**Background**

A university robotics laboratory teaches and researches self-driving with small cars that race indoors. It needs a 1/10-scale, four-wheel-drive autonomous car that carries a full computer and a scanning lidar, with a hand transmitter for the supervisor. Students crash, modify and repair these cars for years.

**Goals**

- Reach 7 m/s within 5 m from rest.
- Turn round without reversing in a corridor 2.2 m wide.
- Cross cable covers 15 mm high.
- Survive a frontal hit on a wall at 2 m/s undamaged.
- Keep the lidar's whole 270° view clear, and let it be tilted 5° up or down.
- Run computer and lidar for two hours on a charge. Changing the drive battery must not stop them.
- Let the supervisor stop the car by radio even when the computer has frozen.
- Let all computing equipment come off in one piece by undoing six screws at most.

**Constraints**

- Twelve cars a year. A middle-priced product.
- 5 kg ready to drive. At most 560 mm long over the bumpers and 350 mm wide over everything.
- Computer: 170 mm square board with mini-ITX holes, 12 V, 15 W, 0.5 kg.
- Lidar: 60 mm square, 87 mm high, four M3 holes on a 40 mm square, 12 V, 8 W, 0.3 kg. It looks forward and is blind for 90° behind.
- Drive batteries: the laboratory's three-cell 11.1 V car packs, up to 157 by 47 mm.
- Dry indoor floors, some dust, 10 to 35 °C.
- Wearing parts should be common hobby spares.
- The maker is a prototype workshop with general machine tools, sheet metal, woodworking, welding and electronics benches. Outside suppliers cover printing, moulding, casting, cutting, heat treatment and coating, and the usual catalogues cover bearings, fasteners and hobby parts.

---

### What the targets ask of the car

- 7 m/s in 5 m is 7²/(2 × 5) = 4.9 m/s². At 5 kg that is 24.5 N at the tyres, or 1.25 N m on 102 mm wheels.
- The wall hit is ½ × 5 × 2² = 10 J.
- Computer and lidar draw 23 W, so two hours need 46 Wh.

### One deck or two, one motor or two

| Choice | Alternative | Why it loses |
|---|---|---|
| Two decks | One deck in a row | Lidar mount 80, breadboard 55, computer 170, its plugs 34, power bank 74, USB hub 64 and its plugs 28 make 505 mm. A 560 mm car then has 55 mm left for both bumpers |
| One motor and a centre shaft | A motor at each axle | Another motor and controller add 0.35 kg, and the mass budget has no room |
| Separate 12 V power bank, 74 Wh | Computer on the drive pack | 46 of the pack's 55 Wh would go to computing, and each pack change would stop the computer |
| 5 mm MDF decks | 2 mm aluminium | The lower deck would weigh about 350 g instead of 240 g, and would conduct under bare boards |
| Sintered nylon chassis | Injection moulding | About 30 moulds for twelve cars a year |

The lower deck carries lidar, breadboard and computer. The upper one carries power bank and hub in a tray. The price is 0.58 kg of power bank and hub more than 200 mm above the floor.

The tray's walls stand only 2 mm above the bank and 10 mm above the hub, too little to keep them in if the car rolls over. A 16 mm webbing strap therefore presses both down through stepped foam. Two screws with lock nuts hold it to the upper deck, outside the tray. With these, its foam and a post under it in each end wall it adds 13 g; a window in the deck under the hub saves 14 g.

The lidar stands at the nose, with its window from 212 mm up. The tray rises to 231 mm and its strap to 232 mm, but both stay within about 23° of straight back, inside the lidar's 45° blind half-sector.

### Getting 1.25 N m to four wheels

The motor is a 36 mm brushless inrunner of 3,500 rpm/V. At 65 A it gives 0.177 N m. A 13:54 spur pair and 13:37 bevels reduce by 11.82.

- Available: 0.177 × 11.82 = 2.1 N m against 1.25 needed, before losses.
- Speed: 7 m/s is 1,310 wheel rpm, 40% of the unloaded speed.

A friction slipper in the spur protects what follows. Three pads at 13 mm radius under 196 N, with friction 0.35, slip at 196 × 0.35 × 0.013 = 0.89 N m. That is above the 0.65 N m rated on the shaft, and about where the tyres slide.

There is no centre differential, so one axle may get everything: 0.9 × 2.85 = 2.6 N m, or 1.3 N m a wheel. A 5 mm nylon half shaft would see about 54 MPa in shear, more than sintered nylon holds, so half shafts are steel.

The slipper shaft reaches 54 mm past its gearbox bearings and carries one end of the centre shaft at up to 9,350 rpm. A third bearing, in a pedestal of the tub, holds its front coupling.

### Steering through a knock

A 324 mm wheelbase with 24° mean lock gives a radius of 324/tan 24° = 0.73 m at the rear axle. The outer front tyre sweeps 0.93 m, so a U-turn takes 1.86 m.

With 19 N on the front axle and a friction of 1, turning its wheels at rest takes about 19 N × 16 mm = 0.30 N m at the kingpins. With the wheels straight, the levers make that 0.18 N m at the servo, which is rated at 0.35 and stalls at 1.0 N m.

A rigid linkage would pass wall hits to the servo gears. One bellcrank is therefore split by a 35° vee that an 80 N spring holds shut. I estimate that it opens at 0.4 to 0.7 N m of servo torque, still to be tested. The knuckle then stops on its caster block at 33°.

### Ride height and landings

The skids stand 21 mm above the floor. Springs of 1.64 N/mm carry the car at 13.7 N in front and 19.9 N behind. Dampers of 19 mm stroke give 24 mm of bump travel in front and 13 mm behind. In front the skid meets the floor about 3 mm before the damper ends, so the skid is a wearing part on screws.

### A stop that outlives the computer

A small microcontroller board reads the receiver and makes the pulses for servo and speed controller. It lives on the controller's 6 V, so it runs as long as the car can drive. The servo has its own soldered supply pair; only its pulse crosses the breadboard. An 80 A fuse sits in the drive lead. Three-wire leads drop over the deck's right edge into the tub.

### Pieces, materials and processes

| Pieces | Material | Process and what it asks |
|---|---|---|
| Tub, bulkheads, arms, hubs, towers, skids, wheels | PA12 | Powder sintering; bearing seats and pivots are milled or reamed afterwards |
| Half shafts, drive cups, stub axles, input shafts | Steel C45 | Turning; cups, axles and sleeves are hardened, then ground at their fits |
| Differential cups, damper bodies | Aluminium 6061-T6 | Turning; they hold oil, which sintered nylon cannot |
| Centre shaft | Aluminium 6061-T6 | Drawn bar, drilled and broached to a hexagon socket at each end |
| Link rods, damper rods | Stainless steel 303 | Turning from bar |
| Spur gear, damper pistons | Acetal | Turning; the gear is hobbed |
| Slipper pads | Phenolic laminate | Turning from rod |
| Decks, tray | MDF | Laser cutting, flat with tabs |
| Lidar mount | PETG | Filament printing |
| Bumper, battery pads, strap foam, tyre inserts | Foam | Laser cutting or sawing |

Tyres, bevel gears, bearings, ball ends, servo, motor and radio are bought. So is the strap's nylon webbing, which is cut to length and has its two holes melted through. Half shafts, spur gear, motor pinion and slipper pads must be bought too.

### Building and servicing it

Each axle is built as a module. The rear one enters with its spur through the tub's rear wall, rises 6 mm and slides 11.5 mm forward into the support bearing. The motor is then lowered beside the spur and slid into mesh. Centre shaft, front module, steering and front skid follow, then battery, bumpers and wheels.

The decks stand on four posts in D-shaped sockets of the towers. Four cross screws free everything above, once the jumper plugs are pulled.

### Check against the brief

| Target | Verdict |
|---|---|
| 7 m/s in 5 m | Met by calculation: the rated 0.65 N m × 2.85 = 1.85 N m against 1.25; the tyres need a friction of 0.5 |
| U-turn in 2.2 m | Met by calculation: 1.86 m |
| 15 mm cable covers | Met standing, 21 mm; at speed the springs may give only 6 mm over a cover, which is to be worked out, then tested |
| Wall at 2 m/s | To be tested; 14.5 mm of foam ahead of its carrier means at least 10 J/0.0145 m = 690 N, for which carrier and front module screws must first be worked out |
| Lidar view and tilt | Met: 270° clear, and tilt holes at −5, 0 and 5°. These leave 2.3 mm of plastic between holes, where steps of 3.5° would leave 0.55 mm |
| Two hours' computing | Not shown: 74 Wh less a guessed fifth is 59 Wh, or 2.6 h at 23 W but only 2.1 h if the USB hub takes 5 W more. Losses and hub must be measured, and a larger bank fitted if they leave under two hours |
| Pack change without a restart | Met: separate supplies |
| Radio stop | Hardware in place; firmware to be written and tested |
| Six screws at most | Met: four |
| 5 kg | No reserve: estimated 4.7 kg without cables, 5 kg with them; to be weighed, and shorter cables must win a reserve |
| 560 by 350 mm | Met: 509 mm over the bumpers; about 310 mm across the front tyres at full lock, the widest pose |
| Packs to 157 by 47 mm | Met: the bay is 158 by 47.6 mm; the longest packs need a thinner end cushion |
| Computer and lidar fixings | Met: four mini-ITX holes; four M3 screws on a 40 mm square |
| Dust, 10 to 35 °C | Not shown: bearings are sealed or shielded, but the heat of motor and controller at 35 °C must be worked out and tested |
| Hobby spares | Missed: tyres, bevel gears and ball ends are, but spur gear, motor pinion, slipper pads, half shafts and skids are our own. The first four must come from a common 1/10 car, the half shafts in steel, with slipper plate, hubs and arm length worked out to suit. Springs, width and U-turn must then be checked again |
| Middle price at twelve a year | Not costed; no moulds. All pieces must be priced for twelve cars before release |

Weak spots that stay open:

- Spare lidar cable hangs about 88 mm behind the rear bumper and can snag; it and the computer's cables, which also reach past the bumper, must be tied up ahead of the bumper's end.
- The high upper deck raises the risk of rolling over on grippy floors; the tipping limit must be worked out from centre of mass and track.
- Without a centre differential the tyres scrub in tight turns; a driven U-turn must show how far that widens the circle.
- There is no wheel encoder and no holding brake; the laboratory must say whether it needs either.

The model that follows doesn't yet show the bought drive parts. They hold up its release, as cars built with today's hubs and arms could not take the bought half shafts. May the skids stay printed pieces of our own?

design.py (build123d, millimetres) builds the pieces and their assembly, and ends with product, the parts list, where each made piece names the folder of its shop programs. Its other words: bodies: what moves as one, the first standing still; joins: how the copies of a body hold; joints: a tree, each at 0 in the pose drawn; stops: copies that meet at the end of a range; loops: pins that close a linkage; couples: gears, screws, belts and cables; rolls: how it runs on the floor; springs: their two ends; cables: drawn only; order: each copy with the way it comes from, and how far; show: about six seconds of the product at work; along: threaded on before the wire is fixed; beside: lies by the product; bends: pressed aside as the other moves; yearly: how many are made in a year; spec: the ratings, loads, sizes and flows of such a product; drives: what moves each axis. Part 1 of 4:

FILE: design.py
"""Autonomous 1/10-scale research car: four-wheel-drive rally chassis, two decks, computer and lidar, with its transmitter.
x forward, y to the car's left, z up; the origin is on the floor midway between the axles."""

from collections import defaultdict
from functools import cache
from math import acos, atan2, cos, degrees, hypot, pi, radians, sin, sqrt, tan

from build123d import *


# ---- Chassis
WHEELBASE, TYRE_D = 324, 102
AXLE_Z = TYRE_D / 2
KICK_UP = {1: 8, -1: 0}  # front and rear hinge pins, degrees nose up
BELLY_Z, FLOOR_T, SKID_T = 24, 2.5, 3
FLOOR_Z = BELLY_Z + FLOOR_T
TUB_HALF, TUB_BAY_HALF, TUB_END_X, TUB_LEDGE_Z = 75, 63, 147, 68
BAY_REAR_X, BAY_FRONT_X, NOSE_Z, NOSE_T = -133.5, 68.5, 60, 2.5
LEDGE_SCREW = (21, 11)  # inboard of the axle, off centre
NOSE_BOSSES = [(95, 0), (116, 0), (98, 15), (98, -15)]
FOOT_SCREW = (17, 8)
SKID_SCREW = (63, 48)
SPUR_WAY_D, SPUR_DROP, SPUR_BACK = 46, 6, 11.5  # the rear module leaves with its spur: back, down, and out through the tub's rear wall
RIM_BOSS_XS = (-72, -42, -2, 28)
GUARD_XS, GUARD_SCREW_Z, GUARD_Y = (-70, 27), 39.5, 103
CLEAR, PILOT, SUNK_HEAD = 3.2, 2.4, (6.72, 1.86)  # holes for the 3 mm thread-forming screws; countersunk head as ISO 10642
PLAY, REAMED, GRIP = 0.2, 0.03, 0.03  # beside printed faces that move; in reamed pivots; of nylon on what is pressed into it

# ---- Suspension, from the middle of its axle
HINGE_Y, HINGE_Z, HINGE_PIN_D, HINGE_PIN_L, PIVOT_D = 19, -19, 3, 50, 4
HINGE_BORE, PIVOT_BORE = HINGE_PIN_D + REAMED, PIVOT_D + REAMED
ARM_L, ARM_T, ARM_ROOT, ARM_LUG, ARM_FORK, ARM_EAR, ARM_SHOCK = 85, 7.6, 20, 8, 8.2, 6.8, 56
RIM_SCOOP_Y, RIM_SCOOP_D, RIM_SCOOP_DEPTH, RIM_SCOOP_SLANT = 68, 16, 1.8, 45  # in the arm's rear edges, where the rim passes at full lock and bump
HUB_DROP = 23
KINGPIN_Y = HINGE_Y + sqrt(ARM_L**2 - (HUB_DROP + HINGE_Z) ** 2)
ARM_SLOPE = degrees(atan2(-HUB_DROP - HINGE_Z, KINGPIN_Y - HINGE_Y))
BALL_D, BALL_W, BALL_BOSS, ROD_END_L, ROD_THREAD_L, LINK_D, LINK_SET = 6.8, 7.6, 6.4, 20, 9, 4, 1.5
TOWER_T, TOWER_SCREWS, UPSTAND_Z = 4.7, [(y, z) for y in (-9, 9) for z in (32, 45)], 49.5
CAMBER_X = TOWER_T + BALL_W / 2
CAMBER_IN, CAMBER_OUT = (30, 20), (-10, 21)  # on the tower; on the hub, from its centre
CAMBER_L = hypot(KINGPIN_Y + CAMBER_OUT[0] - CAMBER_IN[0], CAMBER_OUT[1] - CAMBER_IN[1])
SHOCK_X, SHOCK_TOP = 23, {1: (36, 58), -1: (48, 56)}
SHOCK_LOW = (HINGE_Y + ARM_SHOCK * cos(radians(ARM_SLOPE)), HINGE_Z + ARM_SHOCK * sin(radians(ARM_SLOPE)))
SHOCK_L = {end: hypot(y - SHOCK_LOW[0], z - SHOCK_LOW[1]) for end, (y, z) in SHOCK_TOP.items()}
SHOCK_SHUT, SHOCK_OPEN = 74, 93  # between the eyes
SHOCK_THREAD, SHOCK_BORE, SHOCK_BARREL, SHOCK_ROD_D = 14, 10.5, 13.5, 3
CAP_TOP, CAP_FLOOR, SHOCK_RIM, SHOCK_RELIEF, SHOCK_FLANGE, SHOCK_FLOOR, SHOCK_END = 6.5, 8.2, 10, 15.4, (17, 19), 41, 48  # below the top eye
CAP_D, EYE_D, EYE_HOLE = 17, 10, 4.1
PISTON_T, PISTON_HOLE, PISTON_HOLE_R = 3, 1.2, 3.8
PISTON_CLIP, CLIP_GROOVE = (2.3, 6.3, 0.6), 0.65  # DIN 6799: groove, outside and thickness
PISTON_Z = SHOCK_OPEN - SHOCK_FLOOR + PISTON_CLIP[2]  # above the lower eye
SHOCK_ROD_Z = ROD_END_L - ROD_THREAD_L
SHOCK_ROD_L = PISTON_Z + PISTON_T + 2 - SHOCK_ROD_Z
# 1.64 N/mm: 13.7 N in front and 19.9 N behind carry the car level; a rear wheel has 9 N in hand, and full throttle moves 7.9 N onto it
SPRING_OD, SPRING_WIRE, SPRING_COILS, SPRING_FREE, SPRING_TOP, SPRING_SEAT = 19, 1.6, 7.5, {1: 47, -1: 44.3}, 26, 24
PRELOAD_T, PRELOADS = 2, 2  # clip-on spacers; one more on a damper carries 0.2 kg more on its wheel
BUMP_D, BUMP_T, BUMP_PROUD = 8, 4, 1.5
SPRING_L = {end: length - SPRING_TOP - SPRING_SEAT for end, length in SHOCK_L.items()}
KING_BOSS, KING_SHOULDER = 14, 4
DECK_POST_X, DECK_POST_Y, DECK_POST_L, DECK_SPIGOT, DECK_FLAT, DECK_SOCKET = {1: -6.5, -1: 2.5}, {1: 21.5, -1: 32}, 10, (6, 9), 2.3, 12
DECK_FLAT_L, DECK_WASHER = 8.5, (3.2, 9, 0.8)  # washer as ISO 7093

# ---- Steering
STEER_BALL, STEER_BOSS, STEER_ARM_T, CASTER_FACE = (-26, -6), 3.2, 5, -9.8
LOCK_STOP, STOP_PAD_X, STOP_PAD_T = 33, (-15, -7), 5  # with the saver open, the knuckle stops on the caster block before its drive joint binds or the rim rubs
CRANK_X, CRANK_Y, CRANK_Z, CRANK_T, POST_D, POST_L = 111, 21, 38.2, 4, 4, 40
POST_SEAT = POST_D + REAMED
TOE_BALL, DRAG_R, SAVER_R = (21.5, 5), 18, 31
HORN_R, HORN_Z, HORN_TOP = 22.5, 27.2, 32.5
LINK_Z, DRAG_Z, SERVO_RANGE = HORN_Z + BALL_BOSS, CRANK_Z + 1, [-41, 49]  # the servo's 90 degrees lie off centre, for 24 degrees of lock each way
SERVO_X, SERVO_Y, SERVO_Z = CRANK_X - SAVER_R - HORN_R, -24, 44.6
SERVO_EARS, SERVO_HOLE_PITCH, SERVO_SPLINE = (14.65, -34.85), 10, 5.9  # standard 40 x 20 servo, 25-tooth spline
SERVO_SCREWS = [(SERVO_X + s * SERVO_HOLE_PITCH / 2, SERVO_Y + ear) for ear in SERVO_EARS for s in (1, -1)]
SAVER_TUBE_D, SAVER_HUB_D, SAVER_SPRING, SAVER_CLIP_Z = 8, 13, (41, 55.5), 56.5
# 80 N on a 35 degree vee open the saver at 0.4 to 0.7 N m of the servo; its lift is stopped after 35 degrees, still on the slope, so it springs back
SAVER_RAMP, SAVER_LIFT, SAVER_COILS, SAVER_FREE = 35, 2.6, 3.5, 23.7
SAVER_SPRING_OD, SAVER_GROOVE = 13.3, (SAVER_CLIP_Z - 0.25, SAVER_CLIP_Z + 0.75)

# ---- Driveline
SPUR_MODULE, SPUR_TEETH, PINION_TEETH, GEAR_SHIFT, GEAR_W, BACKLASH = 0.8, 54, 13, 0.3, 7, 0.1
BEVEL_MODULE, RING_TEETH, BEVEL_TEETH, SIDE_TEETH, SPIDER_TEETH = 1, 37, 13, 14, 10
MOTOR_Y = -SPUR_MODULE * (SPUR_TEETH + PINION_TEETH) / 2
SPUR_X, MOUNT_X, MOTOR_PLATE_T = -118.5, (-111, -103.5), 3
MOTOR_X = MOUNT_X[1] + MOTOR_PLATE_T
MOTOR_D, MOTOR_L, MOTOR_SHAFT, MOTOR_HOLES, MOTOR_BOSS = 36, 55, 3.175, 25, 13  # 540-size motor face
PLATE_EARS, MOUNT_SCREW_Y, MOUNT_TOP, MESH_SET, MOUNT_SINK = ((12.5, 18.5), (-21, -8)), 16, 75, 1, 1.7
PINION_HUB_D, PINION_HUB_L, PINION_SCREW_Z = 8.8, 5.5, 9.8
SHAFT_D, SPIGOT_D, SPIGOT_L, PIN_D = 5, 4, 10, 2
PIN_SEAT, CROSS_HOLE, HEX_BORE, LOOSE_HOLE = PIN_D - 0.02, PIN_D + 0.03, SHAFT_D + 0.03, PIN_D + 0.1  # pressed, running, sliding and loose
DRIVE_PIN_L, DRIVE_PIN_HEAD = 9.5, 2.5  # a screw pin, whose M3 head seats on the shaft
SMALL_BEARING, LARGE_BEARING, SPUR_BEARING = (5, 11, 4), (10, 15, 4), (5, 13, 4)
SMALL_SEAT, M5_OVER = (SMALL_BEARING[1] - GRIP, SMALL_BEARING[2]), 0.008  # the differential's inner rings sit on tolerance m5
SLIDING_D, SHOULDER_D = SHAFT_D - 0.01, 6.8  # 5 g6 slides through the small inner rings; what bears on one is no wider than it
BEVEL_SEAT, BEVEL_FLAT = SHAFT_D + 0.02, 2  # pressed into the pinion's D bore
INPUT_TOE, INPUT_BEARINGS, INPUT_END = 14.5, (20.5, 29), 33  # inboard of the axle
INPUT_X, END_PLAY = WHEELBASE / 2 - INPUT_END, 0.2  # a pinned input shaft has end play in its bearings
SLIPPER_D, SLIPPER_L, SLIPPER_HUB_D, SLIPPER_PIN, PAD_T, PAD_R, PAD_D = 36, 9.5, 10, 3.8, 3, 13, 10
SLIPPER_SPRING, SLIPPER_THREAD, SEAT_T, SEAT_PILOT_D, SEAT_PILOT_L = (-110, -95), (-96, -85), 1.5, 8.2, 2
SLIPPER_COILS, SLIPPER_FREE = 3.5, 20  # 196 N at a friction of 0.35 slip at 0.9 N m; the tyres let go at 0.85
COUPLING_D, COUPLING_L, COUPLING_HEX, COUPLING_HEX_L, END_FLOAT = 9, 13, 5, 7.5, 0.7  # the centre shaft floats on a hexagon at each end
SUPPORT_BEARING, SUPPORT_X, SUPPORT_T, SUPPORT_HALF, SUPPORT_LIP = (8, 12, 3.5), -75.5, 5, 9, 10.5  # carries the slipper shaft's front end, on its coupling
SUPPORT_SEAT, SUPPORT_JOURNAL_D, SUPPORT_JOURNAL_L = (SUPPORT_BEARING[1] - GRIP, SUPPORT_BEARING[2]), SUPPORT_BEARING[0] - 0.02, 4  # 8 f7 slides in the inner ring
CENTRE_SHAFT_X = SLIPPER_THREAD[1] + COUPLING_L + END_FLOAT
CENTRE_SHAFT_D, CENTRE_SHAFT_L = 7.94, INPUT_X - COUPLING_L - END_FLOAT - CENTRE_SHAFT_X
CASE_R, CASE_HALF, BOSS_HALF, CAVITY_R, CAVITY_HALF, CASE_BEARING_Y = 22, 14.2, 18.2, 19.6, 12.2, 13
COVER_SCREW, COVER_EAR, COVER_FACE, COVER_DOWELS, DOWEL_DEPTH = (9, 23), 10, 27, [(0, 23.2), (0, -23.2)], 4.5
COVER_SLOT_W = 4  # opens the cover's lower counterbores downward
SHIM_D, SHIM_T = 11.5, 0.2  # shims of 0.1 to 0.3 change sides to set the bevel mesh
DIFF_SEAT, DIFF_SEAT_Y = LARGE_BEARING[1] - GRIP, (CASE_BEARING_Y - 0.2, CASE_BEARING_Y + LARGE_BEARING[2] + 0.05)
BUMPER_SCREW_Y, BUMPER_SCREWS = 7.5, {14: 16, -6: 10}  # height and length
DIFF_D, DIFF_INSIDE, DIFF_OUTSIDE, DIFF_SCREWS = 25.5, 7.6, 10.6, [(x, y) for x in (-5.3, 5.3) for y in (-9.2, 9.2)]
DIFF_BORE, DIFF_POCKET, GASKET_T, SPIDER_PIN_D = 16.5, (8.6, 6.1, 6.3), 0.3, 3
INNER_JOINT_Y, OUTPUT_PIN_Y = 30, 21
CUP_D, CUP_BORE, CUP_MOUTH, CUP_FLOOR, CUP_BACK, CUP_HUB_D, CUP_HUB_L = 14, 11, 2.8, 5.5, 7, 10, 12.6
JOINT_BALL, BARREL_D, BARREL_L, FORK_W, FORK_FLOOR = 10.9, SHAFT_D - 0.04, 9, 2.4, 4.2
STUD_D, STUD_L, STUD_PIN_Z, SLEEVE_D, SLEEVE_PIN_Z, SLEEVE_SLOT = SHAFT_D - 0.05, 35, 23, 9.5, 4, (PIN_D + 0.1, 7)
SLEEVE_L = round(KINGPIN_Y - INNER_JOINT_Y - 2 * (STUD_PIN_Z - SLEEVE_PIN_Z))
HUB_BEARINGS, HEX_Y, HEX_PIN_Y, AXLE_TIP, WHEEL_HEX = (8, 14), (18, 24), 21.3, 34, 12  # 12 mm wheel hexagon, M4 nut
HEX_BOSS_L, HEX_SLOT_Y, HEX_FLATS, LAND_SHORT = 0.6, HEX_PIN_Y + 1.3, WHEEL_HEX - 0.1, 0.1

# ---- Wheels, outward from the kingpin
BEAD_IN, BEAD_OUT, RIM_D, WHEEL_FACE, WHEEL_WEB, SPOKES = 76, 56, 62, 36.5, 3, 12
TYRE_SIDES, TYRE_WALL, TREAD_H, TREAD_ROWS = (-6, 38), 2.5, 1.7, 24

# ---- Bumpers
FOAM_Z, FOAM_T, FOAM_POST, FOAM_POST_D = 46, 24, (223, 37), 9
BODY_POST, BODY_POST_W, BODY_POST_SCREW_Z, FLANGE_T = (210, 56), 7, 78, 4

# ---- Decks and what they carry
MDF_T, DECK_Z, DECK_HALF, DECK_X, DECK_NOSE_HALF = 5, 133, 90, (-204, 210), 44
SPARE_HOLES, SPARE_D = [(-8, 59), (19, 59), (-8, -59), (19, -59), (28, -30), (27, -73), (71, -72)], 6
PILLARS, PILLAR_L, PILLAR_FLATS, PILLAR_TOP_L = [(x, y) for x in (-197, -13.5) for y in (-76.5, 76.5)], 50, 6.5, 15
UPPER_Z, UPPER_X, UPPER_HALF = DECK_Z + PILLAR_L + PILLAR_TOP_L + MDF_T, (-205, -7), 88.5
TRAY_X, TRAY_Y, TRAY_H, TRAY_TAB, TRAY_TAB_Y = (-193.5, -44.5), (-79, 87), 28, 20, 45
COMPUTER_X, COMPUTER_W, SPACER_L, PCB_T = -192.8, 170, 12, 1.6
COMPUTER_HOLES = [(10.2, -78.7), (165.1, -78.7), (165.1, 78.7), (33, 78.7)]  # mini-ITX, from the rear edge
ANTENNAS, ANTENNA_Z = ((31, 23), (46, -14)), 6  # place along the rear edge, lean
PEDESTAL_X, PEDESTAL_HALF, PEDESTAL_H, CHEEK_T, FOOT_T = (119.5, 199.5), 41, 39, 5, 3
PEDESTAL_FEET, PEDESTAL_FOOT_Y = (128, 193), 31.5
TILT_PIVOT, TILT_R, TILT_STEPS = (124, 27), 68, (-5, 0, 5)
LIDAR_X, LIDAR_W, LIDAR_HOLES, LIDAR_LEVELS = 159, 60, 40, (40, 71, 78, 87)
BREADBOARD, BREADBOARD_AT, BREADBOARD_TURN, PITCH = (55, 83, 9), (67.5, -24), -5, 2.54
PULSE_BOARD, PULSE_ROWS, PULSE_PINS, PULSE_Y = (20, 36), 6 * PITCH, 8, 16
BANK_X, BANK_Y, BANK_H = (-124, -50), (-73, 81), 26
HUB_X, HUB_Y, HUB_H = (-188, -124.5), (-68, 81), 18
BATTERY_X, BATTERY_Y, BATTERY_H, BAR_XS, BAR_T = (-101, 54), (10.5, 57.5), 28.5, (-106, 62), 3.5
BAR_SLOT = 0.8  # each way, at the battery bar's front screw
BAY_W, CUSHION_T = 47.6, 4  # the bay is 158 long, and takes any 1/10 car pack to 157 x 47
BAR_Y, BAR_Z, BATTERY_PAD_T = sum(BATTERY_Y) / 2, FLOOR_Z + BATTERY_H + 2, 3
CONTROLLER_X, RECEIVER_X, BOX_Y, BOX_H, LID_H = (-42, -3), (2, 43), (-60, -9), 21, 10
BOX_SCREWS = [(x, y) for x in (RECEIVER_X[0] + 4, RECEIVER_X[1] - 4) for y in (BOX_Y[0] + 4, BOX_Y[1] - 4)]
CONTROLLER_SCREWS, AERIAL_AT, AERIAL_Z = [(-35, -52), (-10, -17)], (58, -68), 45
RADIO_AT, RADIO_TURN, RADIO_WHEEL, RADIO_HALF = (-272, -316), 33.5, (128, 170), 19

SIDES = (1, -1)
STEEL, STAINLESS, ALUMINIUM, ACETAL, PHENOLIC = "steel C45", "stainless steel 303", "aluminium 6061-T6", "acetal (POM)", "phenolic laminate"
CUT, KEEP, HERE = Mode.SUBTRACT, Mode.INTERSECT, Location()
PLANES = {"x": Plane.YZ, "y": Plane.XZ, "z": Plane.XY}


# ---------------------------------------------------------------- Features
def outline(plane, points, radius=0):
    """A face through corners (a, b) or (a, b, radius)."""
    spots, ends, edges = [Vector(p[:2]) for p in points], [], []
    for k, p in enumerate(spots):
        r = points[k][2] if len(points[k]) > 2 else radius
        back, ahead = (spots[k - 1] - p).normalized(), (spots[(k + 1) % len(spots)] - p).normalized()
        half = radians(back.get_angle(ahead)) / 2
        run = r / tan(half)
        ends.append((p + back * run, p + (back + ahead).normalized() * (r / sin(half) - r), p + ahead * run) if r else (p,))
    for before, corner in zip(ends[-1:] + ends, ends):
        edges.append(Edge.make_line(before[-1], corner[0]))
        if len(corner) > 1:
            edges.append(Edge.make_three_point_arc(*corner))
    return plane * Face(Wire(edges))


def prisms(axis, outlines, span, radius=0, mode=Mode.ADD, at=HERE):
    low, high = sorted(span)
    plane = Plane(at * PLANES[axis].offset(-high if axis == "y" else low).location)
    extrude([outline(plane, points, radius) for points in outlines], amount=high - low, dir=plane.z_dir, mode=mode)


def prism(axis, points, span, radius=0, mode=Mode.ADD, at=HERE):
    """An outline in the other two coordinates, extruded along an axis over span."""
    prisms(axis, [points], span, radius, mode, at)


def corners(a, b):
    return [(a[0], b[0]), (a[1], b[0]), (a[1], b[1]), (a[0], b[1])]


def block(x, y, z, radius=0, mode=Mode.ADD, at=HERE):
    prism("z", corners(x, y), z, radius, mode, at)


def aim(point, way):
    """A place whose z axis points that way."""
    return Plane(point, z_dir=Vector(*map(float, way))).location


def rod(start, end, d, mode=Mode.ADD, at=HERE):
    run = Vector(end) - Vector(start)
    with Locations(at * aim(start, run)):
        Cylinder(d / 2, run.length, align=(Align.CENTER, Align.CENTER, Align.MIN), mode=mode)


def boss(axis, centre, span, d, mode=Mode.ADD, at=HERE):
    """A round boss along an axis, centred in the other two coordinates; a list of centres gives a pattern."""
    k, (low, high) = "xyz".index(axis), sorted(span)
    with Locations(*[at * aim((*c[:k], low, *c[k:]), [axis == a for a in "xyz"]) for c in (centre if isinstance(centre, list) else [centre])]):
        Cylinder(d / 2, high - low, align=(Align.CENTER, Align.CENTER, Align.MIN), mode=mode)


def bore(axis, centre, span, d, at=HERE):
    boss(axis, centre, span, d, CUT, at)


def turned(profile, axis="z", mode=Mode.ADD, at=HERE):
    """A closed profile of (diameter, place along the axis), revolved."""
    frame = at * {"x": Rot(0, 90, 0), "y": Rot(-90, 0, 0), "z": HERE}[axis]
    section = outline(Plane(frame * Plane.XZ.location), [(p[0] / 2, *p[1:]) for p in profile])
    revolve(section, Axis(frame.position, Plane(frame).z_dir), mode=mode)


def countersinks(spots, face):
    """Through holes for countersunk screws that go in from below."""
    head, deep = SUNK_HEAD
    for x, y in spots:
        turned(solid([(head, 0), (CLEAR, deep - (CLEAR - 3) / 2), (CLEAR, SKID_T)]), mode=CUT, at=Pos(x, y, face))


def mesh_slots(span, wide):
    """The motor mount slides sideways in these, to set the spur's mesh from below."""
    prisms("z", [corners(about(wide / 2, x), about(wide / 2 + MESH_SET, y)) for x, y in pair(sum(MOUNT_X) / 2, MOUNT_SCREW_Y)], span, wide / 2 - 0.1, CUT)


def pair(a, b):
    """A place and its mirror image in the second coordinate."""
    return [(a, b), (a, -b)]


def hexagon(across, turn=0):
    return [polar(across / sqrt(3), turn + 60 * k) for k in range(6)]


def polar(r, angle):
    return r * cos(radians(angle)), r * sin(radians(angle))


def about(half, middle=0):
    return middle - half, middle + half


def inset(span, wall):
    return span[0] + wall, span[1] - wall


def mirrored(half):
    """A whole outline from its half at positive second coordinate."""
    return [*half, *[(p[0], -p[1], *p[2:]) for p in reversed(half) if p[1]]]


def upright(half):
    """A whole outline from its half at positive first coordinate."""
    return [*half, *[(-p[0], *p[1:]) for p in reversed(half) if p[0]]]


def lofted(axis, rows, ruled=False, at=HERE):
    """A smooth body through rounded sections (place, (a0, a1), (b0, b1), radius)."""
    loft([at * outline(PLANES[axis].offset(s), corners(a, b), r) for s, a, b, r in rows], ruled=ruled, clean=False)


def involute(teeth, module, shift, thinning, pressure=20):
    """The half angle of a tooth as a function of the radius."""
    base, alpha = teeth * module / 2 * cos(radians(pressure)), radians(pressure)
    half = (pi / 2 + 2 * shift * tan(alpha) - thinning / module) / teeth + tan(alpha) - alpha
    return lambda r: half - tan(a := acos(min(base / r, 1))) + a


def spur_radii(teeth, shift):
    return SPUR_MODULE * (teeth / 2 + shift - 1.25), SPUR_MODULE * (teeth / 2 + shift + 1)


def spur_sketch(teeth, shift):
    half, (root, tip) = involute(teeth, SPUR_MODULE, shift, BACKLASH), spur_radii(teeth, shift)
    start = max(root + 0.2, teeth * SPUR_MODULE / 2 * cos(radians(20)))
    edges = []
    for k in range(teeth):
        a = 360 * k / teeth
        up, down = ([polar(r, a + s * degrees(half(r))) for r in (root, start, (start + tip) / 2, tip)] for s in (-1, 1))
        edges += [Edge.make_line(*up[:2]), Edge.make_three_point_arc(*up[1:]), Edge.make_line(up[3], down[3]), Edge.make_three_point_arc(*down[:0:-1]), Edge.make_line(down[1], down[0]),
                  Edge.make_line(down[0], polar(root, a + 360 / teeth - degrees(half(root))))]
    return Face(Wire(edges))


def bevel(teeth, mate, face, back, hub, phase=0):
    """Revolves the blank of a straight bevel gear, apex at the origin and back at z = back, and gives its teeth."""
    cone, reach = atan2(teeth, mate), BEVEL_MODULE * hypot(teeth, mate) / 2
    toe, virtual = 1 - face / reach, teeth / cos(cone)
    half, pitch = involute(virtual, BEVEL_MODULE, 0, 0.16, 24), virtual * BEVEL_MODULE / 2

    def heel(height):
        return reach * sin(cone) + height * cos(cone), reach * cos(cone) - height * sin(cone)

    r, z = heel(-1.15)
    turned([(0, z * toe), (2 * r * toe, z * toe), (2 * r, z), (hub, back), (0, back)])
    flank = [(h, half(pitch + h) * (pitch + h)) for h in (-1.6, -0.6, 0, 0.45, 0.85)]
    ring = [Vector(heel(h)[0], s * w, heel(h)[1]) for s, side in ((1, flank), (-1, flank[::-1])) for h, w in side]
    tooth = Solid.make_loft([Wire.make_polygon([p * f for p in ring]) for f in (toe + 0.01, 0.99)], ruled=True)
    return [tooth.rotate(Axis.Z, 360 * (k + phase) / teeth) for k in range(teeth)]


def module_frame(end, tilted=True):
    """An axle's gearbox: x points to its end of the car."""
    return Pos(end * WHEELBASE / 2, 0, AXLE_Z) * Rot(0, 0, 90 - 90 * end) * Rot(0, -KICK_UP[end] * tilted, 0)


# ---------------------------------------------------------------- Tub and guards
# The chassis' nylon pieces are sintered from PA12, as moulds don't pay at this number
@cache
def make_under_nose():
    with BuildPart() as room:
        prism("z", mirrored([(BAY_FRONT_X, 46), (84, 46), (91.5, 37.5), (102, 30.6), (TUB_END_X + 1, 18.6)]), (BELLY_Z - 1, TUB_LEDGE_Z))
        prism("y", [(BAY_FRONT_X, 20), (150, 20), (150, TUB_LEDGE_Z), (134, TUB_LEDGE_Z), (119, NOSE_Z), (BAY_FRONT_X + 3, NOSE_Z), (BAY_FRONT_X + 3, 44), (BAY_FRONT_X, 44)], about(50), mode=KEEP)
    return room.part


@cache
def make_over_nose():
    top = NOSE_Z + NOSE_T
    with BuildPart() as room:
        prism("z", mirrored([(BAY_FRONT_X + 3, 56), (75.5, 56), (91.5, 37.5), (102, 30.6), (TUB_END_X - 2, 19.4)]), (top, 80))
        prism("y", [(60, top), (118, top), (133, TUB_LEDGE_Z + NOSE_T), (150, TUB_LEDGE_Z + NOSE_T), (150, 80), (60, 80)], about(60), mode=KEEP)
    return room.part


@cache
def make_tub():
    ledge_x, ledge_top = WHEELBASE / 2 - LEDGE_SCREW[0], TUB_LEDGE_Z + NOSE_T
    with BuildPart() as tub:
        prism("z", mirrored([(-TUB_END_X, 19, 3), (-136, 26), (-106, TUB_HALF, 8), (64, TUB_HALF, 16), (93, 39, 20), (103, 32.5, 20), (TUB_END_X, 21, 3)]), (BELLY_Z, 78))
        prism("y", [(-148, 76), (-133, 76, 8), (-106, 58.5, 12), (-96, 55.5, 20), (58, 57, 20), (72, 63, 20), (96, 70, 40), (148, 77), (148, 66), (125, 60, 40), (105, 51, 40), (80, 40, 15),
                    (BAY_FRONT_X + 1, BELLY_Z), (BAY_REAR_X, BELLY_Z), (BAY_REAR_X, TUB_LEDGE_Z), (-148, TUB_LEDGE_Z)], about(80), mode=KEEP)
        prism("x", upright([(64, BELLY_Z), (TUB_HALF + 1, 36.5), (TUB_HALF + 1, 80)]), about(150), mode=KEEP)
        prism("z", mirrored([(-131, 22), (-126, 35), (-106, TUB_BAY_HALF, 6), (BAY_FRONT_X, TUB_BAY_HALF, 4)]), (FLOOR_Z, 80), mode=CUT)
        add([make_under_nose(), make_over_nose()], mode=CUT)
        prism("z", mirrored([(-145, 17.5), (-135, 24), (-133, 24)]), (ledge_top, 80), mode=CUT)
        # tabs for the side guards
        prisms("z", [corners(about(15.5, x), (s * (TUB_HALF - 1), s * (TUB_HALF + 6))) for x in GUARD_XS for s in SIDES], (53, 55.5), 1)
        # ribs and bosses on the nose
        for s in SIDES:
            prism("y", [(BAY_FRONT_X + 2, 62), (BAY_FRONT_X + 2, 66), (112, 66), (133, ledge_top + 0.5), (133, ledge_top - 0.5), (118, 62)], about(0.8, s * 5))
            prism("z", [(104, s * 28), (106, s * 28), (122, s * 5), (120, s * 5)], (62, 65.5))
        boss("z", pair(CRANK_X, CRANK_Y), (NOSE_Z, 66), 10)
        boss("z", NOSE_BOSSES, (62, 68), 6)
        boss("z", pair(*SKID_SCREW), (BELLY_Z + 1, 33), 7.5)
        # battery bay
        prisms("z", [corners((-55, BATTERY_X[1]), about(1, y)) for y in about(BAY_W / 2 + 1, BAR_Y)], (FLOOR_Z, 40))
        prisms("z", [corners(about(5, x), about(9, BAR_Y)) for x in BAR_XS], (FLOOR_Z, BAR_Z), 2)
        # servo pillars, undercut for the horn
        for ear in SERVO_EARS:
            prism("y", [(SERVO_X - 10, FLOOR_Z), (SERVO_X - 2, FLOOR_Z), (SERVO_X - 2, 33.5), (SERVO_X + 9, 33.5), (SERVO_X + 9, SERVO_Z - 2.5), (SERVO_X - 10, SERVO_Z - 2.5)], about(4, SERVO_Y + ear))
        block((SERVO_X - 6.5, 75), about(6.4, SERVO_Y), (BELLY_Z, FLOOR_Z), 0, CUT)
        # pedestal for the support bearing, an MR128, braced by a rib under the motor
        (seat, wide), cradle = SUPPORT_SEAT, MOTOR_D / 2 + MESH_SET
        flank, low, high = MOTOR_Y + cradle, AXLE_Z - cradle, AXLE_Z + SUPPORT_HALF
        prism("x", [(-TUB_BAY_HALF, FLOOR_Z), (SUPPORT_HALF, FLOOR_Z), (SUPPORT_HALF, high, 8), (flank, high, 8), (flank, low, cradle), (-TUB_BAY_HALF, low)], (SUPPORT_X, SUPPORT_X + SUPPORT_T))
        turned(solid([(seat + 0.6, 0), (seat, 0.3), (seat, wide), (SUPPORT_LIP, wide), (SUPPORT_LIP, SUPPORT_T)]), "x", CUT, Pos(SUPPORT_X, 0, AXLE_Z))
        # ways for the spur and the slipper plate
        bore("x", (0, AXLE_Z - SPUR_DROP), (-135, SPUR_X - 0.5), SPUR_WAY_D)
        bore("x", (0, AXLE_Z), (SLIPPER_L - INPUT_X - SPUR_BACK - 3, SPUR_X - 0.5), SLIPPER_D + 1)
        bore("x", (0, AXLE_Z), (60, 75), 12)
        bore("z", pair(CRANK_X, CRANK_Y), (NOSE_Z - 1, BELLY_Z - 1 + POST_L + PLAY), POST_SEAT)
        bore("z", NOSE_BOSSES, (64, 68), PILOT)
        bore("z", pair(*SKID_SCREW), (BELLY_Z, 32), PILOT)
        bore("z", [(x, BAR_Y) for x in BAR_XS], (BAR_Z - 7, BAR_Z), 4)  # for M3 heat-set inserts
        bore("z", SERVO_SCREWS, (33.5, SERVO_Z), PILOT)
        bore("z", pair(ledge_x, LEDGE_SCREW[1]) + pair(-ledge_x, LEDGE_SCREW[1]), (TUB_LEDGE_Z - 1, 80), CLEAR)
        mesh_slots((BELLY_Z, FLOOR_Z), CLEAR)
        countersinks([*CONTROLLER_SCREWS, *BOX_SCREWS[::3]], BELLY_Z)
        bore("z", AERIAL_AT, (AERIAL_Z, 70), 3.2 + PLAY)
        block((AERIAL_AT[0] - 11, AERIAL_AT[0] + 0.9), about(0.8, AERIAL_AT[1]), (AERIAL_Z - 7, 70), 0, CUT)  # way for the aerial's wire
        for s in SIDES:
            bore("y", [(x, GUARD_SCREW_Z) for x in GUARD_XS], (s * (TUB_HALF + 1), s * (TUB_HALF - 8)), PILOT)
        # truss pockets between the two walls of the rim
        inner, outer, step = TUB_BAY_HALF + 1.8, TUB_HALF - 2, 20
        truss = [[(x + 1.5, outer), (x + step - 1.5, outer), (x + step / 2, inner)] for x in range(-102, 38, step)]
        truss += [[(x + 1.5, inner), (x + step - 1.5, inner), (x + step / 2, outer)] for x in range(-92, 48, step)]
        prisms("z", [[(x, s * y) for x, y in pocket] for pocket in truss for s in SIDES], (42.5, 80), mode=CUT)
        # accessory bosses in the left rim
        boss("z", [(x, TUB_BAY_HALF + 4) for x in RIM_BOSS_XS], (42, 55), 7.6)
        bore("z", [(x, TUB_BAY_HALF + 4) for x in RIM_BOSS_XS], (46, 55), PILOT)
        # honeycomb under the motor
        with BuildSketch(Plane.XY.offset(FLOOR_Z)):
            with Locations((-73, -33)):
                with HexLocations(6, 4, 4):
                    RegularPolygon(6.6, 6, major_radius=False)
                    RegularPolygon(5.4, 6, major_radius=False, mode=CUT)
        extrude(amount=1.2)
    return tub.part


@cache
def make_side_guard():
    half = (GUARD_XS[1] - GUARD_XS[0]) / 2
    with BuildPart() as guard:
        prism("z", upright([(half + 24, TUB_HALF + 1), (half + 24, 83), (half + 6, GUARD_Y, 6)]), (43.5, 52.5))
        prism("z", upright([(half + 19, TUB_HALF), (half + 19, 82), (half + 4, GUARD_Y - 4.5, 4)]), (43, 53), mode=CUT)
        for s in SIDES:
            prism("z", [(s * (half + 24), TUB_HALF), (s * (half + 24), 83), (s * (half + 21), 85), (s * (half - 19), 85, 3), (s * (half - 24), TUB_HALF)], (36.3, 53))
            block(about(15.7, s * half), (TUB_HALF, TUB_HALF + 7.5), (46, 53), 0, CUT)
            bore("y", (s * half, GUARD_SCREW_Z), (TUB_HALF, 86), CLEAR)
    return guard.part


@cache
def make_front_skid():
    plan = [(46, 52, 4), (70, 54.5, 8), (CRANK_X, 29, 30), (140, 15), (160, 14, 4)]
    with BuildPart() as skid:
        prism("z", mirrored(plan), (BELLY_Z - SKID_T, BELLY_Z))
        for s in SIDES:
            prism("z", [(76, s * 49), (104, s * 32.8), (104, s * 30), (76, s * 46.2)], (BELLY_Z, HORN_Z - PLAY))
            boss("z", (CRANK_X, s * CRANK_Y), (BELLY_Z, HORN_Z - PLAY), 9)
            bore("z", (CRANK_X, s * CRANK_Y), (BELLY_Z - 1, HORN_Z), POST_SEAT)
        countersinks([*pair(*SKID_SCREW), *pair(WHEELBASE / 2 - FOOT_SCREW[0], FOOT_SCREW[1])], BELLY_Z - SKID_T)
    return skid.part


@cache
def make_rear_skid():
    with BuildPart() as skid:
        prism("z", mirrored([(-160, 14), (-138, 15), (-120, 24), (-100, 24)]), (BELLY_Z - SKID_T, BELLY_Z), 4)
        mesh_slots((0, BELLY_Z), CLEAR)
        mesh_slots((0, BELLY_Z - SKID_T + MOUNT_SINK), 6.2)
        countersinks(pair(FOOT_SCREW[0] - WHEELBASE / 2, FOOT_SCREW[1]), BELLY_Z - SKID_T)
    return skid.part


# ---------------------------------------------------------------- Gearboxes and towers
def case_drum():
    turned([(0, -BOSS_HALF), (20.4, -BOSS_HALF), (20.4, -CASE_HALF), (2 * CASE_R, -CASE_HALF, 1.5), (2 * CASE_R, CASE_HALF, 1.5), (20.4, CASE_HALF), (20.4, BOSS_HALF), (0, BOSS_HALF)], "y")


def case_cavity():
    """The bearing seats and their lips are milled from the split face, and two dowels set the halves true."""
    inner, lip = DIFF_SEAT_Y
    half = [(13.6, BOSS_HALF + 1), (13.6, lip), (DIFF_SEAT, lip), (DIFF_SEAT, inner), (13.6, inner), (13.6, CAVITY_HALF), (2 * CAVITY_R, CAVITY_HALF)]
    turned([(0, BOSS_HALF + 1), *half, *[(d, -y) for d, y in reversed(half)], (0, -BOSS_HALF - 1)], "y", CUT)


def hinge_lugs(way):
    """The cross bar whose blind holes hold one end of both inner hinge pins."""
    prism("x", corners(about(HINGE_Y + 4), about(4.2, HINGE_Z)), (way * (ARM_ROOT + PLAY), way * COVER_FACE), 3.9)
    for s in SIDES:
        turned(solid([(HINGE_BORE + 0.8, way * (ARM_ROOT + PLAY)), (HINGE_BORE, way * (ARM_ROOT + PLAY + 0.4)), (HINGE_BORE, way * (HINGE_PIN_L / 2 + PLAY))]), "x", CUT, Pos(0, s * HINGE_Y, HINGE_Z))


def bulkhead(end):
    level, foot, pad = Rot(0, KICK_UP[end], 0), BELLY_Z - AXLE_Z, TUB_LEDGE_Z - AXLE_Z
    first, second = INPUT_BEARINGS
    seat, wide = SMALL_SEAT
    with BuildPart() as case:
        case_drum()
        prism("y", [(-8, -30), (0, -30), (0, UPSTAND_Z + 2), (-9, UPSTAND_Z + 2), (-11, 27), (-11, 10), (-8, 10)], about(CASE_HALF - 0.4))  # upstand of the tower
        block((-23, 5), about(CASE_HALF - 0.2), (foot, -14), at=level)
        block((-27, -8), about(15), (6, pad), 3, at=level)
        turned([(0, -INPUT_END), (17, -INPUT_END), (17, -25), (20.4, -23), (20.4, -15), (0, -15)], "x", at=level)
        hinge_lugs(-1)
        block((0, 40), about(40), about(50), mode=CUT)
        for beyond in ((foot - 10, foot), (UPSTAND_Z, UPSTAND_Z + 10)):  # foot and top are parallel, for the vise
            block(about(40), about(40), beyond, mode=CUT, at=level)
        case_cavity()
        turned([(0, -10), (16, -10), (16, -first), (seat, -first), (seat, -first - wide), (9, -first - wide), (9, -second), (seat, -second), (seat, -INPUT_END + 0.3), (seat + 0.6, -INPUT_END), (0, -INPUT_END)], "x", CUT, level)
        bore("x", TOWER_SCREWS, (0, -8), PILOT)
        bore("x", COVER_DOWELS, (0, -DOWEL_DEPTH), PIN_SEAT)
        for s in SIDES:
            bore("x", pair(s * COVER_SCREW[0], COVER_SCREW[1]), (0, -7), PILOT)
            bore("z", (-LEDGE_SCREW[0], s * LEDGE_SCREW[1]), (pad, pad - 8.3), PILOT, level)
            bore("z", (-FOOT_SCREW[0], s * FOOT_SCREW[1]), (foot, foot + 8), PILOT, level)
    return case.part


@cache
def make_front_bulkhead():
    return bulkhead(1)


@cache
def make_rear_bulkhead():
    return bulkhead(-1)


@cache
def make_gearbox_cover():
    with BuildPart() as cover:
        case_drum()
        block((0, COVER_EAR), about(CASE_HALF - 0.4), (10, COVER_SCREW[1] + 3.7))
        prism("y", [(0, -26.7), (16, -26.7), (COVER_FACE, -23), (COVER_FACE, -10), (0, -10)], about(CASE_HALF - 0.2))
        prism("y", [(5, -12), (COVER_FACE, -12), (COVER_FACE, 19, 2), (5, 19)], about(CASE_HALF - 0.3))  # pad of the bumper
        hinge_lugs(1)
        block((-40, 0), about(40), about(50), mode=CUT)
        case_cavity()
        for s in SIDES:
            for z in about(COVER_SCREW[1]):
                bore("x", (s * COVER_SCREW[0], z), (0, COVER_EAR), CLEAR)
                bore("x", (s * COVER_SCREW[0], z), (COVER_EAR, 30), 6.3)
            block((COVER_EAR, COVER_FACE), about(COVER_SLOT_W / 2, s * COVER_SCREW[0]), (-30, -COVER_SCREW[1]), mode=CUT)
        bore("x", COVER_DOWELS, (0, DOWEL_DEPTH), CROSS_HOLE)
        for z, length in BUMPER_SCREWS.items():
            bore("x", [(y, z) for y in about(BUMPER_SCREW_Y)], (COVER_FACE, COVER_FACE + FLANGE_T - length - 0.6), PILOT)
    return cover.part


def tower(end):
    (y, z), level = SHOCK_TOP[end], Rot(0, KICK_UP[end], 0)
    post_x, post_y, top, (spigot, deep) = DECK_POST_X[end], DECK_POST_Y[end], DECK_Z - MDF_T - DECK_POST_L - AXLE_Z, DECK_SPIGOT
    with BuildPart() as plate:
        prism("x", upright([(15.5, 27.5, 1), (23, 14.5, 3), (36, 14.5, 4), (36, 24, 4), (32, 34, 6), (y + 5, z - 7, 4), (y + 5, z + 4, 4)]), (0, TOWER_T))
        prism("x", corners(about(y), (z - 4, z + 3.5)), (-3, TOWER_T), 1)
        bore("x", TOWER_SCREWS, (0, TOWER_T), CLEAR)
        for s in SIDES:
            prism("y", [(1, 28), (1, z), (-6, z), (-6, 42), (0, 28)], about(2, s * 17))  # rib beside the bulkhead's upstand
            prism("x", corners(about(4.4, s * y), about(4.4, z)), (TOWER_T / 2, end * (SHOCK_X - BALL_W / 2)), 2.5)
            bore("x", (s * y, z), (end * SHOCK_X, end * (SHOCK_X - 13)), PILOT)
            boss("x", (s * CAMBER_IN[0], CAMBER_IN[1]), (-4, 1), 8)
            bore("x", (s * CAMBER_IN[0], CAMBER_IN[1]), (-4, TOWER_T), PILOT)
            block(about(DECK_SOCKET / 2, post_x), about(DECK_SOCKET / 2, s * post_y), (top - deep - 4, top), 2, at=level)  # D socket of a deck post
            bore("z", (post_x, s * post_y), (top - deep - 0.5, top), spigot + PLAY, level)
            block((post_x + DECK_FLAT, post_x + spigot / 2 + 1), about(spigot / 2, s * post_y), (top - deep - 1, top - 1), at=level)
            bore("x", (s * post_y, top - deep / 2), (post_x, post_x + DECK_SOCKET), CLEAR + PLAY, level)
    return plate.part


@cache
def make_front_tower():
    return tower(1)


@cache
def make_rear_tower():
    return tower(-1)


# ---------------------------------------------------------------- Differential
OUTPUT_BORE, JOURNAL_D, DIFF_FACE = SHAFT_D + 0.1, LARGE_BEARING[0] + M5_OVER, GASKET_T - DIFF_INSIDE
SEAL_GROOVE = [(7.5, DIFF_INSIDE), (7.5, DIFF_INSIDE + 1.9)]  # for a 5 x 1.5 O-ring
JOURNAL = [(SHIM_D, DIFF_OUTSIDE), (SHIM_D, CASE_BEARING_Y - SHIM_T), (JOURNAL_D, CASE_BEARING_Y - SHIM_T), (JOURNAL_D, 16.7), (9.4, 17), (OUTPUT_BORE, 17), (OUTPUT_BORE, DIFF_INSIDE + 1.9)]
DIFF_TAP_L = 5


@cache
def make_differential_cup():  # aluminium, as sintered nylon holds neither oil nor a bearing fit
    long, wide, floor = DIFF_POCKET
    with BuildPart() as cup:
        turned([(DIFF_BORE, DIFF_FACE), (DIFF_D, DIFF_FACE), (DIFF_D, DIFF_OUTSIDE, 1), *JOURNAL, *SEAL_GROOVE[::-1], (DIFF_BORE, DIFF_INSIDE)])
        block(about(long), about(wide), (DIFF_FACE, floor), 2.4, CUT)
        bore("x", (0, 0), about(DIFF_D), SPIDER_PIN_D - 0.02)
        bore("z", DIFF_SCREWS, (DIFF_FACE, DIFF_FACE + DIFF_TAP_L), 2)
        bore("z", DIFF_SCREWS, (DIFF_FACE, DIFF_FACE + DIFF_TAP_L + 1.5), 1.6)
    return cup.part


@cache
def make_differential_gasket():
    with BuildPart() as gasket:
        add(bushed([(DIFF_D, 0), (DIFF_D, GASKET_T)], DIFF_BORE))
        bore("z", DIFF_SCREWS, (0, GASKET_T), 2.2)
    return gasket.part


@cache
def make_ring_gear():
    with BuildPart() as gear:
        teeth = bevel(RING_TEETH, BEVEL_TEETH, 5, DIFF_OUTSIDE, 32)
        turned([(OUTPUT_BORE, 9), (SHIM_D, 9), *JOURNAL[1:-1]])
        bore("z", (0, 0), (0, DIFF_INSIDE), DIFF_D + 0.04)
        turned([(0, 0), (7.5, 0), SEAL_GROOVE[1], JOURNAL[-1], (OUTPUT_BORE, 18), (0, 18)], mode=CUT)
        bore("z", DIFF_SCREWS, (0, DIFF_OUTSIDE), 2.2)
        bore("z", DIFF_SCREWS, (DIFF_OUTSIDE - 1, DIFF_OUTSIDE), 4.2)
        add(teeth)
    return gear.part


@cache
def make_bevel_pinion():
    with BuildPart() as gear:
        teeth = bevel(BEVEL_TEETH, RING_TEETH, 5, 20, 9, 0.5)
        boss("z", (0, 0), (19, INPUT_BEARINGS[0]), SHOULDER_D)
        bore("z", (0, 0), (0, 25), SHAFT_D)
        block((BEVEL_FLAT, SHAFT_D / 2 + 0.2), about(1.7), (INPUT_TOE, INPUT_BEARINGS[0] - 0.5))
        add(teeth)
    return gear.part


@cache
def make_side_gear():
    with BuildPart() as gear:
        teeth = bevel(SIDE_TEETH, SPIDER_TEETH, 2.8, DIFF_INSIDE - 0.1, 10)
        turned([(0, 5), (SHAFT_D, 5), (SHAFT_D, 23.7), (SHAFT_D - 0.6, 24), (0, 24)])
        bore("y", (0, OUTPUT_PIN_Y), about(4), CROSS_HOLE)
        add(teeth)
    return gear.part


@cache
def make_spider_gear():
    with BuildPart() as gear:
        teeth = bevel(SPIDER_TEETH, SIDE_TEETH, 2.8, 8.5, 6.5, 0.5)
        bore("z", (0, 0), (0, 10), 3.06)
        add(teeth)
    return gear.part

# ---------------------------------------------------------------- Half shafts and axles, z outward from a joint's centre
CUP_INSIDE = [(CUP_BORE, CUP_FLOOR), (CUP_BORE, -CUP_MOUTH + 0.3), (CUP_BORE + 0.6, -CUP_MOUTH)]
CUP_OUTSIDE = [(CUP_D - 0.6, -CUP_MOUTH), (CUP_D, -CUP_MOUTH + 0.3), (CUP_D, CUP_BACK - 0.5), (CUP_D - 1, CUP_BACK)]
STUB_AXLE = [*CUP_OUTSIDE, (SHOULDER_D, CUP_BACK), (SHOULDER_D, HUB_BEARINGS[0]), (SLIDING_D, HUB_BEARINGS[0]), (SLIDING_D, HEX_Y[1] - 0.7), (4, HEX_Y[1] - 0.2), (4, AXLE_TIP - 0.5), (3, AXLE_TIP)]
DRIVE_CUP = [*CUP_OUTSIDE, (CUP_HUB_D, CUP_BACK), (CUP_HUB_D, CUP_HUB_L - 0.3), (CUP_HUB_D - 0.6, CUP_HUB_L)]


def screw_pin_hole(z, across, turn=0):
    """Tapped M3 in the wall toward +x, and reamed in the other."""
    bore("x", (0, z), (0, across), 3, Rot(0, 0, turn))
    bore("x", (0, z), (-across, 0), CROSS_HOLE, Rot(0, 0, turn))


@cache
def make_stub_axle():
    with BuildPart() as axle:
        turned([(0, CUP_FLOOR), *CUP_INSIDE, *STUB_AXLE, (0, AXLE_TIP)])
        bore("x", (0, 0), about(CUP_D), LOOSE_HOLE)
        bore("x", (0, HEX_PIN_Y), about(SHAFT_D), LOOSE_HOLE)
    return axle.part


@cache
def make_drive_cup():
    with BuildPart() as cup:
        turned([(SHAFT_D + 0.02, CUP_FLOOR), *CUP_INSIDE, *DRIVE_CUP, (SHAFT_D + 0.02, CUP_HUB_L)])
        bore("x", (0, 0), about(CUP_D), LOOSE_HOLE)
        screw_pin_hole(INNER_JOINT_Y - OUTPUT_PIN_Y, CUP_HUB_D, 90)
    return cup.part


def chamfered_bar(d, start, end, edge=0.3):
    return [(d - 2 * edge, start), (d, start + edge), (d, end - edge), (d - 2 * edge, end)]


def solid(profile):
    return [(0, profile[0][1]), *profile, (0, profile[-1][1])]


CROSS_BARREL = chamfered_bar(BARREL_D, -BARREL_L / 2, BARREL_L / 2)


@cache
def make_cross_barrel():
    with BuildPart() as barrel:
        turned(solid(CROSS_BARREL))
        bore("x", (0, 0), about(BARREL_D), PIN_SEAT)
    return barrel.part


BALL_END = sqrt(JOINT_BALL**2 - STUD_D**2) / 2
STUD = [(STUD_D, BALL_END), *chamfered_bar(STUD_D, 0, STUD_L)[2:]]
SLEEVE, CENTRE_HOLE = chamfered_bar(SLEEVE_D, 0, SLEEVE_L, 0.5), 2


@cache
def make_half_shaft():
    """One of the two ends of a drive shaft: its forked ball takes the cross barrel, and lets the pin swing 40 degrees."""
    with BuildPart() as shaft:
        Sphere(JOINT_BALL / 2, rotation=(90, 0, 0))
        bore("z", (0, 0), (-JOINT_BALL, -BALL_END), JOINT_BALL)
        turned([(0, 0), (STUD_D, 0), *STUD[1:], (CENTRE_HOLE, STUD_L), (0, STUD_L - CENTRE_HOLE / 2)])
        block(about(JOINT_BALL), about(FORK_W / 2), (-JOINT_BALL, FORK_FLOOR), 0, CUT)
        bore("y", (0, 0), about(JOINT_BALL), SHAFT_D)
        bore("y", (0, STUD_PIN_Z), about(STUD_D), PIN_SEAT)
    return shaft.part


@cache
def make_shaft_sleeve():
    wide, deep = SLEEVE_SLOT
    with BuildPart() as sleeve:
        add(bushed(SLEEVE, SHAFT_D))
        bore("y", (0, SLEEVE_PIN_Z), about(SLEEVE_D), LOOSE_HOLE)
        block(about(wide / 2), about(SLEEVE_D), (SLEEVE_L - deep, SLEEVE_L), 0, CUT)
    return sleeve.part


@cache
def make_wheel_hexagon():  # the nut clamps hexagon, inner rings and spacer against the axle's shoulder; the pin only drives
    with BuildPart() as hub:
        prism("z", hexagon(HEX_FLATS), (HEX_Y[0] + HEX_BOSS_L, HEX_Y[1]))
        boss("z", (0, 0), HEX_Y, SHOULDER_D)
        bore("z", (0, 0), HEX_Y, HEX_BORE)
        block(about(WHEEL_HEX), about(LOOSE_HOLE / 2), (HEX_Y[0], HEX_SLOT_Y), 0, CUT)
    return hub.part


SPACER_BORE = SHAFT_D + 0.1
AXLE_SPACER, INPUT_SPACER = (chamfered_bar(SHOULDER_D, 0, second - first - SMALL_BEARING[2], 0.1) for first, second in (HUB_BEARINGS, INPUT_BEARINGS))


@cache
def make_axle_spacer():
    return bushed(AXLE_SPACER, SPACER_BORE)


@cache
def make_input_spacer():
    return bushed(INPUT_SPACER, SPACER_BORE)


@cache
def make_wheel():
    web = HEX_Y[1] + WHEEL_WEB
    with BuildPart() as wheel:
        turned([(BEAD_IN - 4, -5.5), (BEAD_IN + 4, -5.5), (BEAD_IN + 4, -4), (BEAD_IN, -4), (BEAD_IN, 17), (BEAD_OUT, 28), (BEAD_OUT, WHEEL_FACE - 2), (RIM_D, WHEEL_FACE - 2), (RIM_D, WHEEL_FACE, 0.8),
                (BEAD_OUT - 1, WHEEL_FACE), (BEAD_OUT - 4, 27), (BEAD_IN - 4, 16)])
        turned(solid([(20, HEX_Y[0] + 1.5), (24, 28), (24, WHEEL_FACE - 1.5), (17, WHEEL_FACE - 1.5), (16, WHEEL_FACE - 0.5)]))
        for k in range(SPOKES):
            prism("y", [(9, 25), (BEAD_OUT / 2 - 0.5, 27.5), (BEAD_OUT / 2, WHEEL_FACE - 0.3), (9, WHEEL_FACE - 1.7)], about(1.7), at=Rot(0, 0, 360 * k / SPOKES))
        prism("z", hexagon(WHEEL_HEX), (0, HEX_Y[1]), mode=CUT)
        bore("z", (0, 0), (0, web), 4.3)
        bore("z", (0, 0), (web, WHEEL_FACE), 12.5)
    return wheel.part


def tyre_section(wall=0):
    """The carcass' outside, or its inside, from the inner bead to the outer one."""
    crown, (inner, outer) = TYRE_D - 2 * (TREAD_H + wall), TYRE_SIDES
    return [(BEAD_IN, -4 + wall), (BEAD_IN + 4.4, -4 + wall), (BEAD_IN + 9, inner + wall, 3), (crown, inner + 1 + wall, 4.5 - wall), (crown, outer - 1.5 - wall, 5.5 - wall),
            (BEAD_IN + 2, outer - wall, 20), (RIM_D + 0.6, WHEEL_FACE - 0.5 - wall), (RIM_D + 0.4, WHEEL_FACE - 2 - wall), (BEAD_OUT, WHEEL_FACE - 2 - wall)]


@cache
def make_tyre():
    r = TYRE_D / 2
    with BuildPart() as row:  # one slanting row of bars between two shoulder lugs
        for k in range(7):
            with Locations(Rot(0, 0, 4.2 * k) * Pos(r - 1.6, 0, 2.4 + 4.4 * k) * Rot(14 if k > 2 else -14, 0, 0)):
                Box(3, 9 if k > 2 else 8, 2.9)
        for turn, side, way in ((-4.5, TYRE_SIDES[0], 1), (30.5, TYRE_SIDES[1] - 0.5, -1)):
            prism("y", [(r - 6, side + way * 0.3), (r - 2.5, side + way * 0.6), (r - 0.2, side + way * 3.4), (r - 0.2, side + way * 5.8), (r - 2.5, side + way * 5.8)], about(4.2), at=Rot(0, 0, turn))
    with BuildPart() as tyre:
        turned([*tyre_section(), *tyre_section(TYRE_WALL)[::-1]])
        turned(corners((BEAD_IN + 4, BEAD_IN + 5.6), (TYRE_SIDES[1] - 1.5, TYRE_SIDES[1])))  # rib round the sidewall
        with PolarLocations(0, TREAD_ROWS):
            add(row.part)
    return tyre.part


INSERT_SPAN, INSERT_D = (TYRE_WALL - 4, 34), TYRE_D - 2 * (TREAD_H + TYRE_WALL)


@cache
def make_tyre_insert():
    with BuildPart() as ring:
        boss("z", (0, 0), INSERT_SPAN, INSERT_D)
        bore("z", (0, 0), INSERT_SPAN, BEAD_IN)
    return ring.part


# ---------------------------------------------------------------- Arms and hubs, y outward
@cache
def make_arm():
    ear, face = ARM_FORK + ARM_EAR, SHOCK_X - BALL_W / 2
    with BuildPart() as arm:
        prism("z", [(-ARM_ROOT, -4), (ARM_ROOT, -4), (ARM_ROOT, 10), (16, ARM_SHOCK - 9), (face, ARM_SHOCK - 4), (face, ARM_SHOCK + 4), (ear, ARM_SHOCK + 9), (ear, ARM_L + 4), (-ear, ARM_L + 4), (-ear, ARM_SHOCK + 9), (-ARM_ROOT, 10)], about(ARM_T / 2))
        prism("x", corners(about(ARM_L / 2 + ARM_T / 2, ARM_L / 2), about(ARM_T / 2)), about(25), ARM_T / 2 - 0.1, KEEP)
        block(about(ARM_ROOT - ARM_LUG), (-8, 7), about(5), 2, CUT)
        block(about(ARM_FORK), (ARM_L - 17, ARM_L + 8), about(5), 2, CUT)
        bore("x", (0, 0), about(25), HINGE_BORE)
        bore("x", (ARM_L, 0), (0, 25), HINGE_BORE)
        bore("x", (ARM_L, 0), (-25, 0), PILOT)
        bore("x", (ARM_SHOCK, 0), (face, face - 7.5), PILOT)
        for s in SIDES:
            prisms("z", [[(-15, 11), (11, 11), (-13, 32)], [(15, 13), (12, 46), (-10, 34.5)], [(-12.5, 37), (8, 48), (-10, 62)], [(7, 53), (8, 64), (-7, 64)]], (s * 0.9, s * ARM_T), 1.5, CUT)
            bore("z", (RIM_SCOOP_DEPTH - RIM_SCOOP_D / 2, 0), about(ARM_T), RIM_SCOOP_D, Pos(-ear, RIM_SCOOP_Y, s * ARM_T / 2) * Rot(0, s * RIM_SCOOP_SLANT, 0))
    return arm.part


def hub_barrel():
    turned(solid([(20, -3), (20, 8), (15.5, 12), (15.5, HEX_Y[0])]), "y")


def hub_bore():
    """The land between the outer rings is shorter than the spacer, so the wheel nut puts no load on the balls."""
    (first, second), (seat, wide) = HUB_BEARINGS, SMALL_SEAT
    turned(solid([(CUP_D + 2.2, -5), (CUP_D + 2.2, -3), (CUP_D + 1.2, -2.5), (CUP_D + 1.2, first - 0.4), (seat + 0.8, first - 0.4), (seat, first), (seat, first + wide), (9, first + wide), (9, second - LAND_SHORT), (seat, second - LAND_SHORT),
                  (seat, second + wide - 0.3), (seat + 0.6, second + wide)]), "y", CUT)


def camber_tab():
    boss("x", CAMBER_OUT, about(TOWER_T), 8.4)
    bore("x", CAMBER_OUT, about(TOWER_T), PILOT)


@cache
def make_knuckle():
    x, y = STEER_BALL
    with BuildPart() as knuckle:
        hub_barrel()
        boss("z", (0, 0), about(KING_BOSS), 8)
        block(about(3), (0, 7), about(KING_BOSS - 1.5))
        prism("z", [(-5, 7.5), (-15, 6), (x - 2, y + 3), (x + 2, y - 2.5), (-15, -0.5), (-5, -0.5)], about(STEER_ARM_T / 2))
        block(STOP_PAD_X, (CASTER_FACE, CASTER_FACE + STOP_PAD_T), about(STEER_ARM_T / 2), at=Rot(0, 0, -LOCK_STOP))  # steering stop
        boss("z", STEER_BALL, about(STEER_BOSS), 7.6)
        hub_bore()
        bore("z", (0, 0), about(KING_BOSS), PILOT)
        bore("z", STEER_BALL, about(STEER_BOSS), PILOT)
    return knuckle.part
